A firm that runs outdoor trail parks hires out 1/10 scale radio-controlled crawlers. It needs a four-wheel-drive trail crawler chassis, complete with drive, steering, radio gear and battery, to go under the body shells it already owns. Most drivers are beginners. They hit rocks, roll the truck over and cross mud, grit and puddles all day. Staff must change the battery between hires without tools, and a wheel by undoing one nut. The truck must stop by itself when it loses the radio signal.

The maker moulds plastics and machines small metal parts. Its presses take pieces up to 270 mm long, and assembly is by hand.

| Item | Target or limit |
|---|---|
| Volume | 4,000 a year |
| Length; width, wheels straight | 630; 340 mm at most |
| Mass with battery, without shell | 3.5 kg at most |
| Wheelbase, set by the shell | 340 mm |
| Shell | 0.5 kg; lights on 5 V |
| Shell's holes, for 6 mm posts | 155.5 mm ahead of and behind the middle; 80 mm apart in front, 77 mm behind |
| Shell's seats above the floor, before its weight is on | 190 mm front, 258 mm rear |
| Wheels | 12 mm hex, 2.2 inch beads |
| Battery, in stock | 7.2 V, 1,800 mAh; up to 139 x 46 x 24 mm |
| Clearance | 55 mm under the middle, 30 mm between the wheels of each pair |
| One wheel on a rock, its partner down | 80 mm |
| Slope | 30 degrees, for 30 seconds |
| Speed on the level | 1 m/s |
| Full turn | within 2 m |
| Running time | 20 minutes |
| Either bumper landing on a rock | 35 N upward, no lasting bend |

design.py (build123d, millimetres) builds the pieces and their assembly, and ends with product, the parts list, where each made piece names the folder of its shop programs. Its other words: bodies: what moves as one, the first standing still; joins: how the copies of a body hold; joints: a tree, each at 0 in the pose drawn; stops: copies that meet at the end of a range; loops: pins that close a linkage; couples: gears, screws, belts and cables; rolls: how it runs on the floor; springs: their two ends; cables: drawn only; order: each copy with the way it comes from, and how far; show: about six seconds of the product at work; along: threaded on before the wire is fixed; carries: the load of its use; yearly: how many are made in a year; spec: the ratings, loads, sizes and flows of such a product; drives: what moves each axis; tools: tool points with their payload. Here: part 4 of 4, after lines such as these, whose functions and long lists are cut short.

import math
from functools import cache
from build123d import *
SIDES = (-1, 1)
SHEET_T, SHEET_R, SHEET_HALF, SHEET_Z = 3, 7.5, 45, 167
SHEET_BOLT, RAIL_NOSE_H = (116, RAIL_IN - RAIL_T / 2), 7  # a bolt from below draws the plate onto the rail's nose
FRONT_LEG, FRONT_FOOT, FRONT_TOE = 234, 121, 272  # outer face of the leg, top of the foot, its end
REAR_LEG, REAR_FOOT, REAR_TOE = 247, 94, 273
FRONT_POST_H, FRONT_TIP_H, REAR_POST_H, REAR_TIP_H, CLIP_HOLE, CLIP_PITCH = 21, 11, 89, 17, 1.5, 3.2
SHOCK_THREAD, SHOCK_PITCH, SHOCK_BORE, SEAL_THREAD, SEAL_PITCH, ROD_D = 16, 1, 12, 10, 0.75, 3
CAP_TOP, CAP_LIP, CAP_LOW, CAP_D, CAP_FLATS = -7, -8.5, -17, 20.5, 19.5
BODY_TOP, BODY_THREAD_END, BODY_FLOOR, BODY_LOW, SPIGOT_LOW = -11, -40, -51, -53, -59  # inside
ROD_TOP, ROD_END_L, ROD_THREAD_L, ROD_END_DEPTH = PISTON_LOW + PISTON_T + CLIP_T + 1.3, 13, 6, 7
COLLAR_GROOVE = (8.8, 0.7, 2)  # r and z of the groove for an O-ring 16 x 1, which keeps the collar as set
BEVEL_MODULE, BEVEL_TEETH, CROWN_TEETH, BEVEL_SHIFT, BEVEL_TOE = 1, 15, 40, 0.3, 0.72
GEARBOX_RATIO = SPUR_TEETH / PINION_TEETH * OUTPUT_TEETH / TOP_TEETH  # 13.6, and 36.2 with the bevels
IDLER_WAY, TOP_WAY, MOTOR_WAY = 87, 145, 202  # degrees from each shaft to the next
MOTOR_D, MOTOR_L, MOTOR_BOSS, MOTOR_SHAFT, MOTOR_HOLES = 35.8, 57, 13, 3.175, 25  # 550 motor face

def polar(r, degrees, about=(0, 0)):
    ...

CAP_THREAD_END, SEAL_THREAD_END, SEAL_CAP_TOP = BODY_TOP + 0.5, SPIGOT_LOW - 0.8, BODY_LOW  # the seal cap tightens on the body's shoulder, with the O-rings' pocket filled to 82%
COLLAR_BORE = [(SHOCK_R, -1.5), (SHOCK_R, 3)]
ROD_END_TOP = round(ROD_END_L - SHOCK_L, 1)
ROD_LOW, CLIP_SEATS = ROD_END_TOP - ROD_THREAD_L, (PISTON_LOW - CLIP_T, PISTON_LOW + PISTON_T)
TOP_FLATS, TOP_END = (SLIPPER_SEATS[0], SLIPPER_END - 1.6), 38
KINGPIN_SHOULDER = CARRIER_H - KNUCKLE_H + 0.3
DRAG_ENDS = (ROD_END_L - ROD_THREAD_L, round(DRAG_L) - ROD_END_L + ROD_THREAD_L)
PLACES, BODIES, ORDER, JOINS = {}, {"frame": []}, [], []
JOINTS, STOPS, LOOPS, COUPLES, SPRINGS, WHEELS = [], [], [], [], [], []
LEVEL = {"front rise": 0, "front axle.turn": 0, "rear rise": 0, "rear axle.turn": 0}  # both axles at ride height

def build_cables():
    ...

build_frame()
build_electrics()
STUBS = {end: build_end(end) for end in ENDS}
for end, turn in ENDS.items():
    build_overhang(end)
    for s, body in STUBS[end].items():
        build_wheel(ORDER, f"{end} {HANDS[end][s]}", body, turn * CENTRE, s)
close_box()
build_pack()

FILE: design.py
def thread(male, d, pitch, start, stop, about=(0, 0)):
    return {"male": male, "d": d, "pitch": pitch, "from": [*about, start], "to": [*about, stop]}


def made(folder, material, finish, *threads):
    return {"folder": folder, "material": material, "finish": finish, **({"threads": list(threads)} if threads else {})}


def forming_screw(name, d, plain, length, finish="blackened steel"):
    """A metric screw that forms its own thread in a cored hole in nylon."""
    return {"bought": f"thread-forming {name}", "material": "steel", "finish": finish, "threads": [thread(True, d, -0.5 if d == 3 else -0.4, -plain, -length)]}


# Pieces whose eyes snap over balls are of unfilled plastic, which stretches that far
NYLON, TOUGH_NYLON, ACETAL, SHEET, ALLOY = "PA6-GF30", "PA6", "acetal (POM)", "aluminium 5052-H32", "aluminium 6061-T6"
FREE_STEEL, SHAFT_STEEL, GEAR_STEEL = "free-cutting steel 11SMnPb30", "alloy steel 42CrMo4", "case-hardening steel 16MnCr5"
SHEET_STEEL, LINING_SHEET = "steel DC01", "phenolic laminate"
SHEET_THREADS = [thread(False, 3, 0.5, SHEET_Z - SHEET_T, SHEET_Z, (SHEET_BOLT[0], s * SHEET_BOLT[1])) for s in SIDES]
BLACK, BLUE = "#2e2f31 plastic", "#2f78d2 anodised aluminium"
MOTOR, SERVO = "brushed motor 550, 60 turns, 7.2 V 25 W", "waterproof metal-gear servo 9 kg cm, 5 V"
MOTOR_RPM, MOTOR_RATED, MOTOR_STALL, GEAR_EFFICIENCY = 7500, 0.028, 0.11, 0.9  # N m at 3.5 A and stalled; estimates for a 60-turn motor
WEIGHT = 35  # N with the body; either bumper may land on a rock with all of it
WHEEL_TURN = 360 * CROWN_TEETH / BEVEL_TEETH  # degrees of the gearbox's output for one turn of the wheels, forward


def driving(turns, steering, seconds, front=(0, 0), rear=(0, 0)):
    return {"move": {"drive": turns * WHEEL_TURN, "steering": steering, **dict(zip(LEVEL, (*front, *rear)))}, "seconds": seconds, "steady": True}


product = {
    "name": "FTX Kanyon 1/10 four-wheel-drive trail crawler chassis",
    "yearly": 4000,
    # Screws that run in metal threads (motor, horn, crown wheels, end plates, set screw, screw pins) go in with thread-locking compound.
    "pieces": {
        "Side plate": made("side_plate", NYLON, BLACK),
        "Upper rail": made("upper_rail", NYLON, BLACK),
        "Link plate": made("link_plate", NYLON, BLACK),
        "Plate block": made("plate_block", NYLON, BLACK),
        "Sway bar holder": made("sway_bar_holder", NYLON, BLACK),
        "Skid": made("skid", NYLON, BLACK),
        "Battery tray": made("battery_tray", NYLON, BLACK),
        "Radio tray": made("radio_tray", NYLON, BLACK),
        "Receiver box": made("receiver_box", NYLON, BLACK),
        "Receiver lid": made("receiver_lid", NYLON, BLACK),
        "Front post": made("front_post", NYLON, BLACK),
        "Rear posts": made("rear_posts", NYLON, BLACK),
        "Front bumper": made("front_bumper", NYLON, BLACK),
        "Hoop": made("hoop", NYLON, BLACK),
        "Rear bumper": made("rear_bumper", NYLON, BLACK),
        "Shackle": made("shackle", NYLON, BLACK),
        "Spring seat": made("spring_seat", NYLON, BLACK),
        "Front case": made("front_case", NYLON, BLACK),
        "Rear case": made("rear_case", NYLON, BLACK),
        "Spur cover": made("spur_cover", NYLON, BLACK),
        "Shaft sleeve": made("shaft_sleeve", NYLON, BLACK),
        "Shaft slider": made("shaft_slider", NYLON, BLACK),
        "Axle housing": made("axle_housing", NYLON, BLACK),
        "Axle cover": made("axle_cover", NYLON, BLACK),
        "Rear hub": made("rear_hub", NYLON, BLACK),
        "Carrier": made("carrier", NYLON, BLACK),
        "Knuckle": made("knuckle", NYLON, BLACK),
        "Servo mount": made("servo_mount", NYLON, BLACK),
        "Horn": made("horn", NYLON, BLACK),
        "Wheel hub": made("wheel_hub", NYLON, BLACK),
        "Bead ring": made("bead_ring", NYLON, BLACK),
        "Controller case": made("controller_case", NYLON, BLACK),
        "Rim": made("rim", NYLON, "#121214 plastic"),
        "Lower link": made("lower_link", TOUGH_NYLON, BLACK),
        "Wishbone": made("wishbone", TOUGH_NYLON, BLACK),
        "Drag link": made("drag_link", FREE_STEEL, "blackened steel", *[thread(True, ROD_D, 0.5, z, z - s * (ROD_THREAD_L + 1)) for s, z in zip(SIDES, DRAG_ENDS)]),
        "Shock eye": made("shock_eye", TOUGH_NYLON, BLACK),
        "Tie rod": made("tie_rod", NYLON, BLACK),
        "Rod end": made("rod_end", TOUGH_NYLON, BLACK, thread(False, ROD_D, 0.5, ROD_END_L, ROD_END_L - ROD_END_DEPTH)),
        "Spur": made("spur", ACETAL, "white plastic"),
        "Piston": made("piston", ACETAL, "white plastic"),
        "Rod guide": made("rod_guide", ACETAL, "white plastic"),
        "Tyre": made("tyre", "rubber NR", "black rubber"),
        "Bladder": made("bladder", "rubber NBR", "black rubber"),
        "Tyre foam": made("tyre_foam", "foam", "grey foam"),
        "Front plate": made("front_plate", ALLOY, "#26272a anodised aluminium", *SHEET_THREADS),
        "Rear plate": made("rear_plate", ALLOY, "#26272a anodised aluminium", *SHEET_THREADS),
        "Motor plate": made("motor_plate", SHEET, "aluminium"),
        "Slipper plate": made("slipper_plate", SHEET_STEEL, "blackened steel"),
        "Slipper pad": made("slipper_pad", LINING_SHEET, "#7a4a26 plastic"),
        "Slipper spring": made("slipper_spring", "spring steel", "blackened steel"),
        "Heat sink": made("heat_sink", "aluminium 6063-T6", "#2f3fd6 anodised aluminium"),
        "Controller board": made("controller_board", "FR4", "green plastic"),
        "Shock body": made("shock_body", ALLOY, "#3a3b3d anodised aluminium", thread(True, SHOCK_THREAD, SHOCK_PITCH, BODY_TOP, BODY_THREAD_END), thread(True, SEAL_THREAD, SEAL_PITCH, SPIGOT_LOW, BODY_LOW - 1.5)),
        "Shock cap": made("shock_cap", ALLOY, BLUE, thread(False, SHOCK_THREAD, SHOCK_PITCH, CAP_LOW, CAP_THREAD_END)),
        "Collar": made("collar", ALLOY, BLUE, thread(False, SHOCK_THREAD, SHOCK_PITCH, COLLAR_BORE[0][1], COLLAR_GROOVE[1]), thread(False, SHOCK_THREAD, SHOCK_PITCH, COLLAR_GROOVE[2], COLLAR_BORE[1][1])),
        "Seal cap": made("seal_cap", ALLOY, BLUE, thread(False, SEAL_THREAD, SEAL_PITCH, SEAL_CAP_TOP, SEAL_THREAD_END)),
        "Shock rod": made("shock_rod", "stainless steel 303", "stainless steel", thread(True, ROD_D, 0.5, ROD_LOW, ROD_END_TOP + 1)),
        "Front spring": made("front_spring", "spring steel", "blackened steel"),
        "Rear spring": made("rear_spring", "spring steel", "blackened steel"),
        "Drive hex": made("drive_hex", ALLOY, "aluminium"),
        "Standoff": made("standoff", "brass C360", "brass"),
        "Pivot ball": made("pivot_ball", FREE_STEEL, "blackened steel"),
        "Joint block": made("joint_block", "brass C360", "brass"),
        "Joint barrel": made("joint_barrel", FREE_STEEL, "blackened steel"),
        "CV barrel": made("cv_barrel", FREE_STEEL, "blackened steel"),
        "Motor pinion": made("motor_pinion", FREE_STEEL, "blackened steel"),
        "Idler": made("idler", SHAFT_STEEL, "blackened steel"),
        "Top shaft": made("top_shaft", SHAFT_STEEL, "blackened steel", thread(True, 3, 0.5, TOP_END, TOP_FLATS[1] + 1.2)),
        "Output gear": made("output_gear", SHAFT_STEEL, "blackened steel"),
        "Output shaft": made("output_shaft", SHAFT_STEEL, "blackened steel"),
        "Rear shaft": made("rear_shaft", SHAFT_STEEL, "blackened steel"),
        "Front shaft": made("front_shaft", SHAFT_STEEL, "blackened steel"),
        "Stub axle": made("stub_axle", SHAFT_STEEL, "blackened steel"),
        "CV sleeve": made("cv_sleeve", ALLOY, "aluminium"),
        "Bearing spacer": made("bearing_spacer", FREE_STEEL, "blackened steel"),
        "Yoke": made("yoke", GEAR_STEEL, "blackened steel"),
        "Bevel pinion": made("bevel_pinion", GEAR_STEEL, "blackened steel"),
        "Crown wheel": made("crown_wheel", GEAR_STEEL, "blackened steel"),
        "Locker": made("locker", GEAR_STEEL, "blackened steel"),
        "Screw 3x8": forming_screw("button head screw M3x8", 3, 0, 8),
        "Screw 3x10": forming_screw("button head screw M3x10", 3, 0, 10),
        "Screw 3x12": forming_screw("button head screw M3x12", 3, 0, 12),
        "Screw 3x14": forming_screw("button head screw M3x14", 3, 0, 14),
        "Screw 3x16": forming_screw("button head screw M3x16", 3, 0, 16),
        "Screw 3x18": forming_screw("button head screw M3x18", 3, 0, 18),
        "Screw 3x25": forming_screw("button head screw M3x25", 3, 0, 25),
        "Bolt 3x6": {"bought": "ISO7380 M3x6", "finish": "blackened steel"},
        "Bolt 3x8": {"bought": "ISO7380 M3x8", "finish": "blackened steel"},
        "Bolt 3x10": {"bought": "ISO7380 M3x10", "finish": "blackened steel"},
        "Bolt 3x20": {"bought": "ISO7380 M3x20", "finish": "blackened steel"},
        "Bolt 3x30": {"bought": "ISO7380 M3x30", "finish": "blackened steel"},
        "Sunk screw": forming_screw("countersunk screw M3x10", 3, 1.86, 10),
        "Wheel screw": forming_screw("socket cap screw M2x8", 2, 0, 8, "zinc steel"),
        "Kingpin screw": forming_screw("shoulder screw M3x11, shoulder 4", 3, KINGPIN_SHOULDER, 11),
        "Crown screw": {"bought": "ISO7380 M2.5x6"},
        "Set screw": {"bought": "ISO4026 M3x3"},
        "Screw pin": {"bought": "screw pin M3 with 2 mm pin, 12 long", "material": "steel", "finish": "blackened steel", "threads": [thread(True, 3, 0.5, 0, -2.8)]},
        "Lock nut": {"bought": "ISO10511 M3"},
        "Axle nut": {"bought": "ISO10511 M4", "finish": "blackened steel"},
        "Pin 2x10": {"bought": "hardened dowel pin ISO 8734, 2 m6 x 10", "material": "bearing steel 100Cr6", "finish": "steel"},
        "Pin 2x12": {"bought": "hardened dowel pin ISO 8734, 2 m6 x 12", "material": "bearing steel 100Cr6", "finish": "steel"},
        "Washer": {"bought": "ISO7089 M3", "finish": "blackened steel"},
        "Spring washer": {"bought": "large washer ISO 7093, 3.2 x 9 x 0.8", "material": "steel", "finish": "blackened steel"},
        "E clip": {"bought": "DIN6799 2.3"},
        "Collar ring": {"bought": "ORING 16x1", "material": "rubber NBR"},
        "Rod seal": {"bought": "ORING 3x2", "material": "rubber NBR"},
        "Post ring": {"bought": "ORING 5.5x2", "finish": "#ff5a28 paint"},
        "Bearing outer": {"bought": "ball bearing MR105-2RS 5x10x4", "material": "bearing steel 100Cr6", "finish": "steel"},
        "Bearing inner": {"bought": "ball bearing MR105-2RS 5x10x4", "material": "bearing steel 100Cr6", "finish": "steel"},
        "Pinion bearing outer": {"bought": "ball bearing 695-2RS 5x13x4", "material": "bearing steel 100Cr6", "finish": "steel"},
        "Pinion bearing inner": {"bought": "ball bearing 695-2RS 5x13x4", "material": "bearing steel 100Cr6", "finish": "steel"},
        "Locker bearing outer": {"bought": "ball bearing 6700-2RS 10x15x4", "material": "bearing steel 100Cr6", "finish": "steel"},
        "Locker bearing inner": {"bought": "ball bearing 6700-2RS 10x15x4", "material": "bearing steel 100Cr6", "finish": "steel"},
        "Motor can": {"bought": MOTOR, "material": "steel", "finish": "zinc steel", "grams": 140, "threads": [thread(False, 3, 0.5, 0, -4.5, polar(s * MOTOR_HOLES / 2, MOTOR_WAY + 90)) for s in SIDES]},
        "Motor rotor": {"bought": MOTOR, "material": "steel", "grams": 80},
        "Servo case": {"bought": SERVO, "material": "aluminium", "finish": "#d8d8d6 paint", "grams": 32},
        "Servo top": {"bought": SERVO, "material": "PA6", "finish": "black plastic", "grams": 20},
        "Servo output": {"bought": SERVO, "material": "brass", "grams": 4, "threads": [thread(False, 3, 0.5, 3, -3.5)]},
        "Pack": {"bought": "NiMH battery pack 7.2 V 1800 mAh, six sub-C cells", "material": "steel", "finish": "#1f2024 plastic", "grams": 290},
        "Fuse": {"bought": "axial fuse 15 A, 32 V, breaking capacity 200 A, in a heat-shrink sleeve", "material": "PA6", "finish": "#d8322a plastic", "grams": 1},
        "Rear strap": {"bought": "hook-and-loop rear strap 24 x 200 with buckle", "material": "fabric", "finish": "#252527 plastic", "grams": 4},
        "Front strap": {"bought": "hook-and-loop front strap 24 x 200 with buckle", "material": "fabric", "finish": "#252527 plastic", "grams": 4},
        "Servo base": {"bought": SERVO, "material": "PA6", "finish": "black plastic", "grams": 2},
        "Thermal pad": {"bought": "self-adhesive thermal pad 26 x 32 x 1.5", "material": "silicone", "finish": "grey rubber"},
        "Potting": {"bought": "two-part polyurethane potting resin, 2 ml", "material": "polyurethane rubber", "finish": "black rubber", "grams": 2},
        "Lead seal": {"bought": "self-adhesive EPDM foam strip, 2 x 5", "material": "foam", "finish": "black rubber"},
        "Lead clip": {"bought": "self-adhesive flat-cable clip 10 x 10", "material": "PA6", "finish": "black plastic"},
        "Pack plug": {"bought": "two-pole battery plug and socket, 15 A", "material": "PA6", "finish": "#efe6c4 plastic", "grams": 4},
        "Light plug": {"bought": "two-pole light plug, 3 A", "material": "PA6", "finish": "#f2efdf plastic", "grams": 1},
        "Bullet plug": {"bought": "insulated 4 mm bullet plug and socket, 20 A", "material": "brass", "finish": "#cfcab8 plastic", "grams": 2},
        "Receiver": {"bought": "2.4 GHz receiver, 3 channels, 5 V", "material": "ABS", "finish": "black plastic", "grams": 8},
        "Servo plug": {"bought": "keyed three-pole servo plug, 2.54 pitch, 3 A", "material": "PA6", "finish": "black plastic", "grams": 0.5},
        "Switch": {"bought": "sealed slide switch 12 V 3 A", "material": "ABS", "finish": "black plastic", "grams": 3},
        "Capacitor": {"bought": "electrolytic capacitor 1000 uF 16 V, 8 x 17", "material": "aluminium", "finish": "#3fae5a plastic", "grams": 2},
    },
    "bodies": BODIES,
    "joins": JOINS,
    "joints": JOINTS,
    "stops": STOPS,
    "loops": LOOPS,
    "couples": COUPLES,
    "springs": SPRINGS,
    "rolls": {"along": [1, 0, 0], "wheels": WHEELS, "driven_by": "rear locker"},  # all four wheels drive
    # 7.2 V rail: NiMH pack, through its 15 A fuse, its plug and a 2 milliohm shunt to the controller's bridge, which feeds the motor through two bullet plugs (3.5 A running, 12 A stalled).
    # The 1000 uF capacitor on the heat sink is C7 of the controller's board: a red and a black 0.25 mm2 wire join it to its own two holes, across the pack's leads.
    # The controller cuts the motor at 20 A at once, after 2 s over 8 A, at 100 deg C on its board, and under 5.4 V; it starts again from neutral throttle.
    # 5 V rail, 2 A: the controller's step-down converter, switched by the slide switch; it feeds the receiver through the throttle lead,
    # and from there the servo (1.8 A stalled; three-core lead, with its own driver and potentiometer) and the plug of the body's lights.
    # Stop: neutral throttle, loss of signal, the switch, or the pack's plug.
    "cables": build_cables(),
    "drives": [{"joint": "drive", "by": ["Motor can-1", "Motor rotor-1"], "rated": round(MOTOR_RATED * GEARBOX_RATIO * GEAR_EFFICIENCY, 2),
                "peak": round(MOTOR_STALL * GEARBOX_RATIO * GEAR_EFFICIENCY, 2), "speed": round(6 * MOTOR_RPM / GEARBOX_RATIO)},
               {"joint": "steering", "by": ["Servo top-1", "Servo output-1"], "rated": 0.45, "peak": 0.88, "speed": 350}],

    "tools": [{"on": "Rear posts-1", "at": [0, 0, SHEET_Z + FRONT_POST_H], "payload_kg": 0.5}],  # the body, which all four posts share
    "carries": [{"on": ["Front post-1", "Front post-2", "Rear posts-1"], "newtons": 5}],
    # The mass is an estimate: about 3.5 kg ready to run, less the 0.5 kg body.
    "spec": {"size": [560, 305, None], "grams": 3000, "volts": 7.2,
             "loads": [{"on": "Front bumper-1", "newtons": WEIGHT, "way": [0, 0, 1], "at": [FRONT_TOE, 0, FRONT_FOOT]},
                       {"on": "Rear bumper-1", "newtons": WEIGHT, "way": [0, 0, 1], "at": [-REAR_TOE, 0, REAR_FOOT]}]},
    "order": ORDER,
    "show": [driving(0.25, 40, 1.2), driving(0.5, -40, 1.4, (11, 9), (11, -9)), driving(0.75, 40, 1.4, (11, -9), (11, 9)), driving(1, 0, 1.2, (3, -2.5), (8, 4)), driving(1.25, 0, 1)],
}
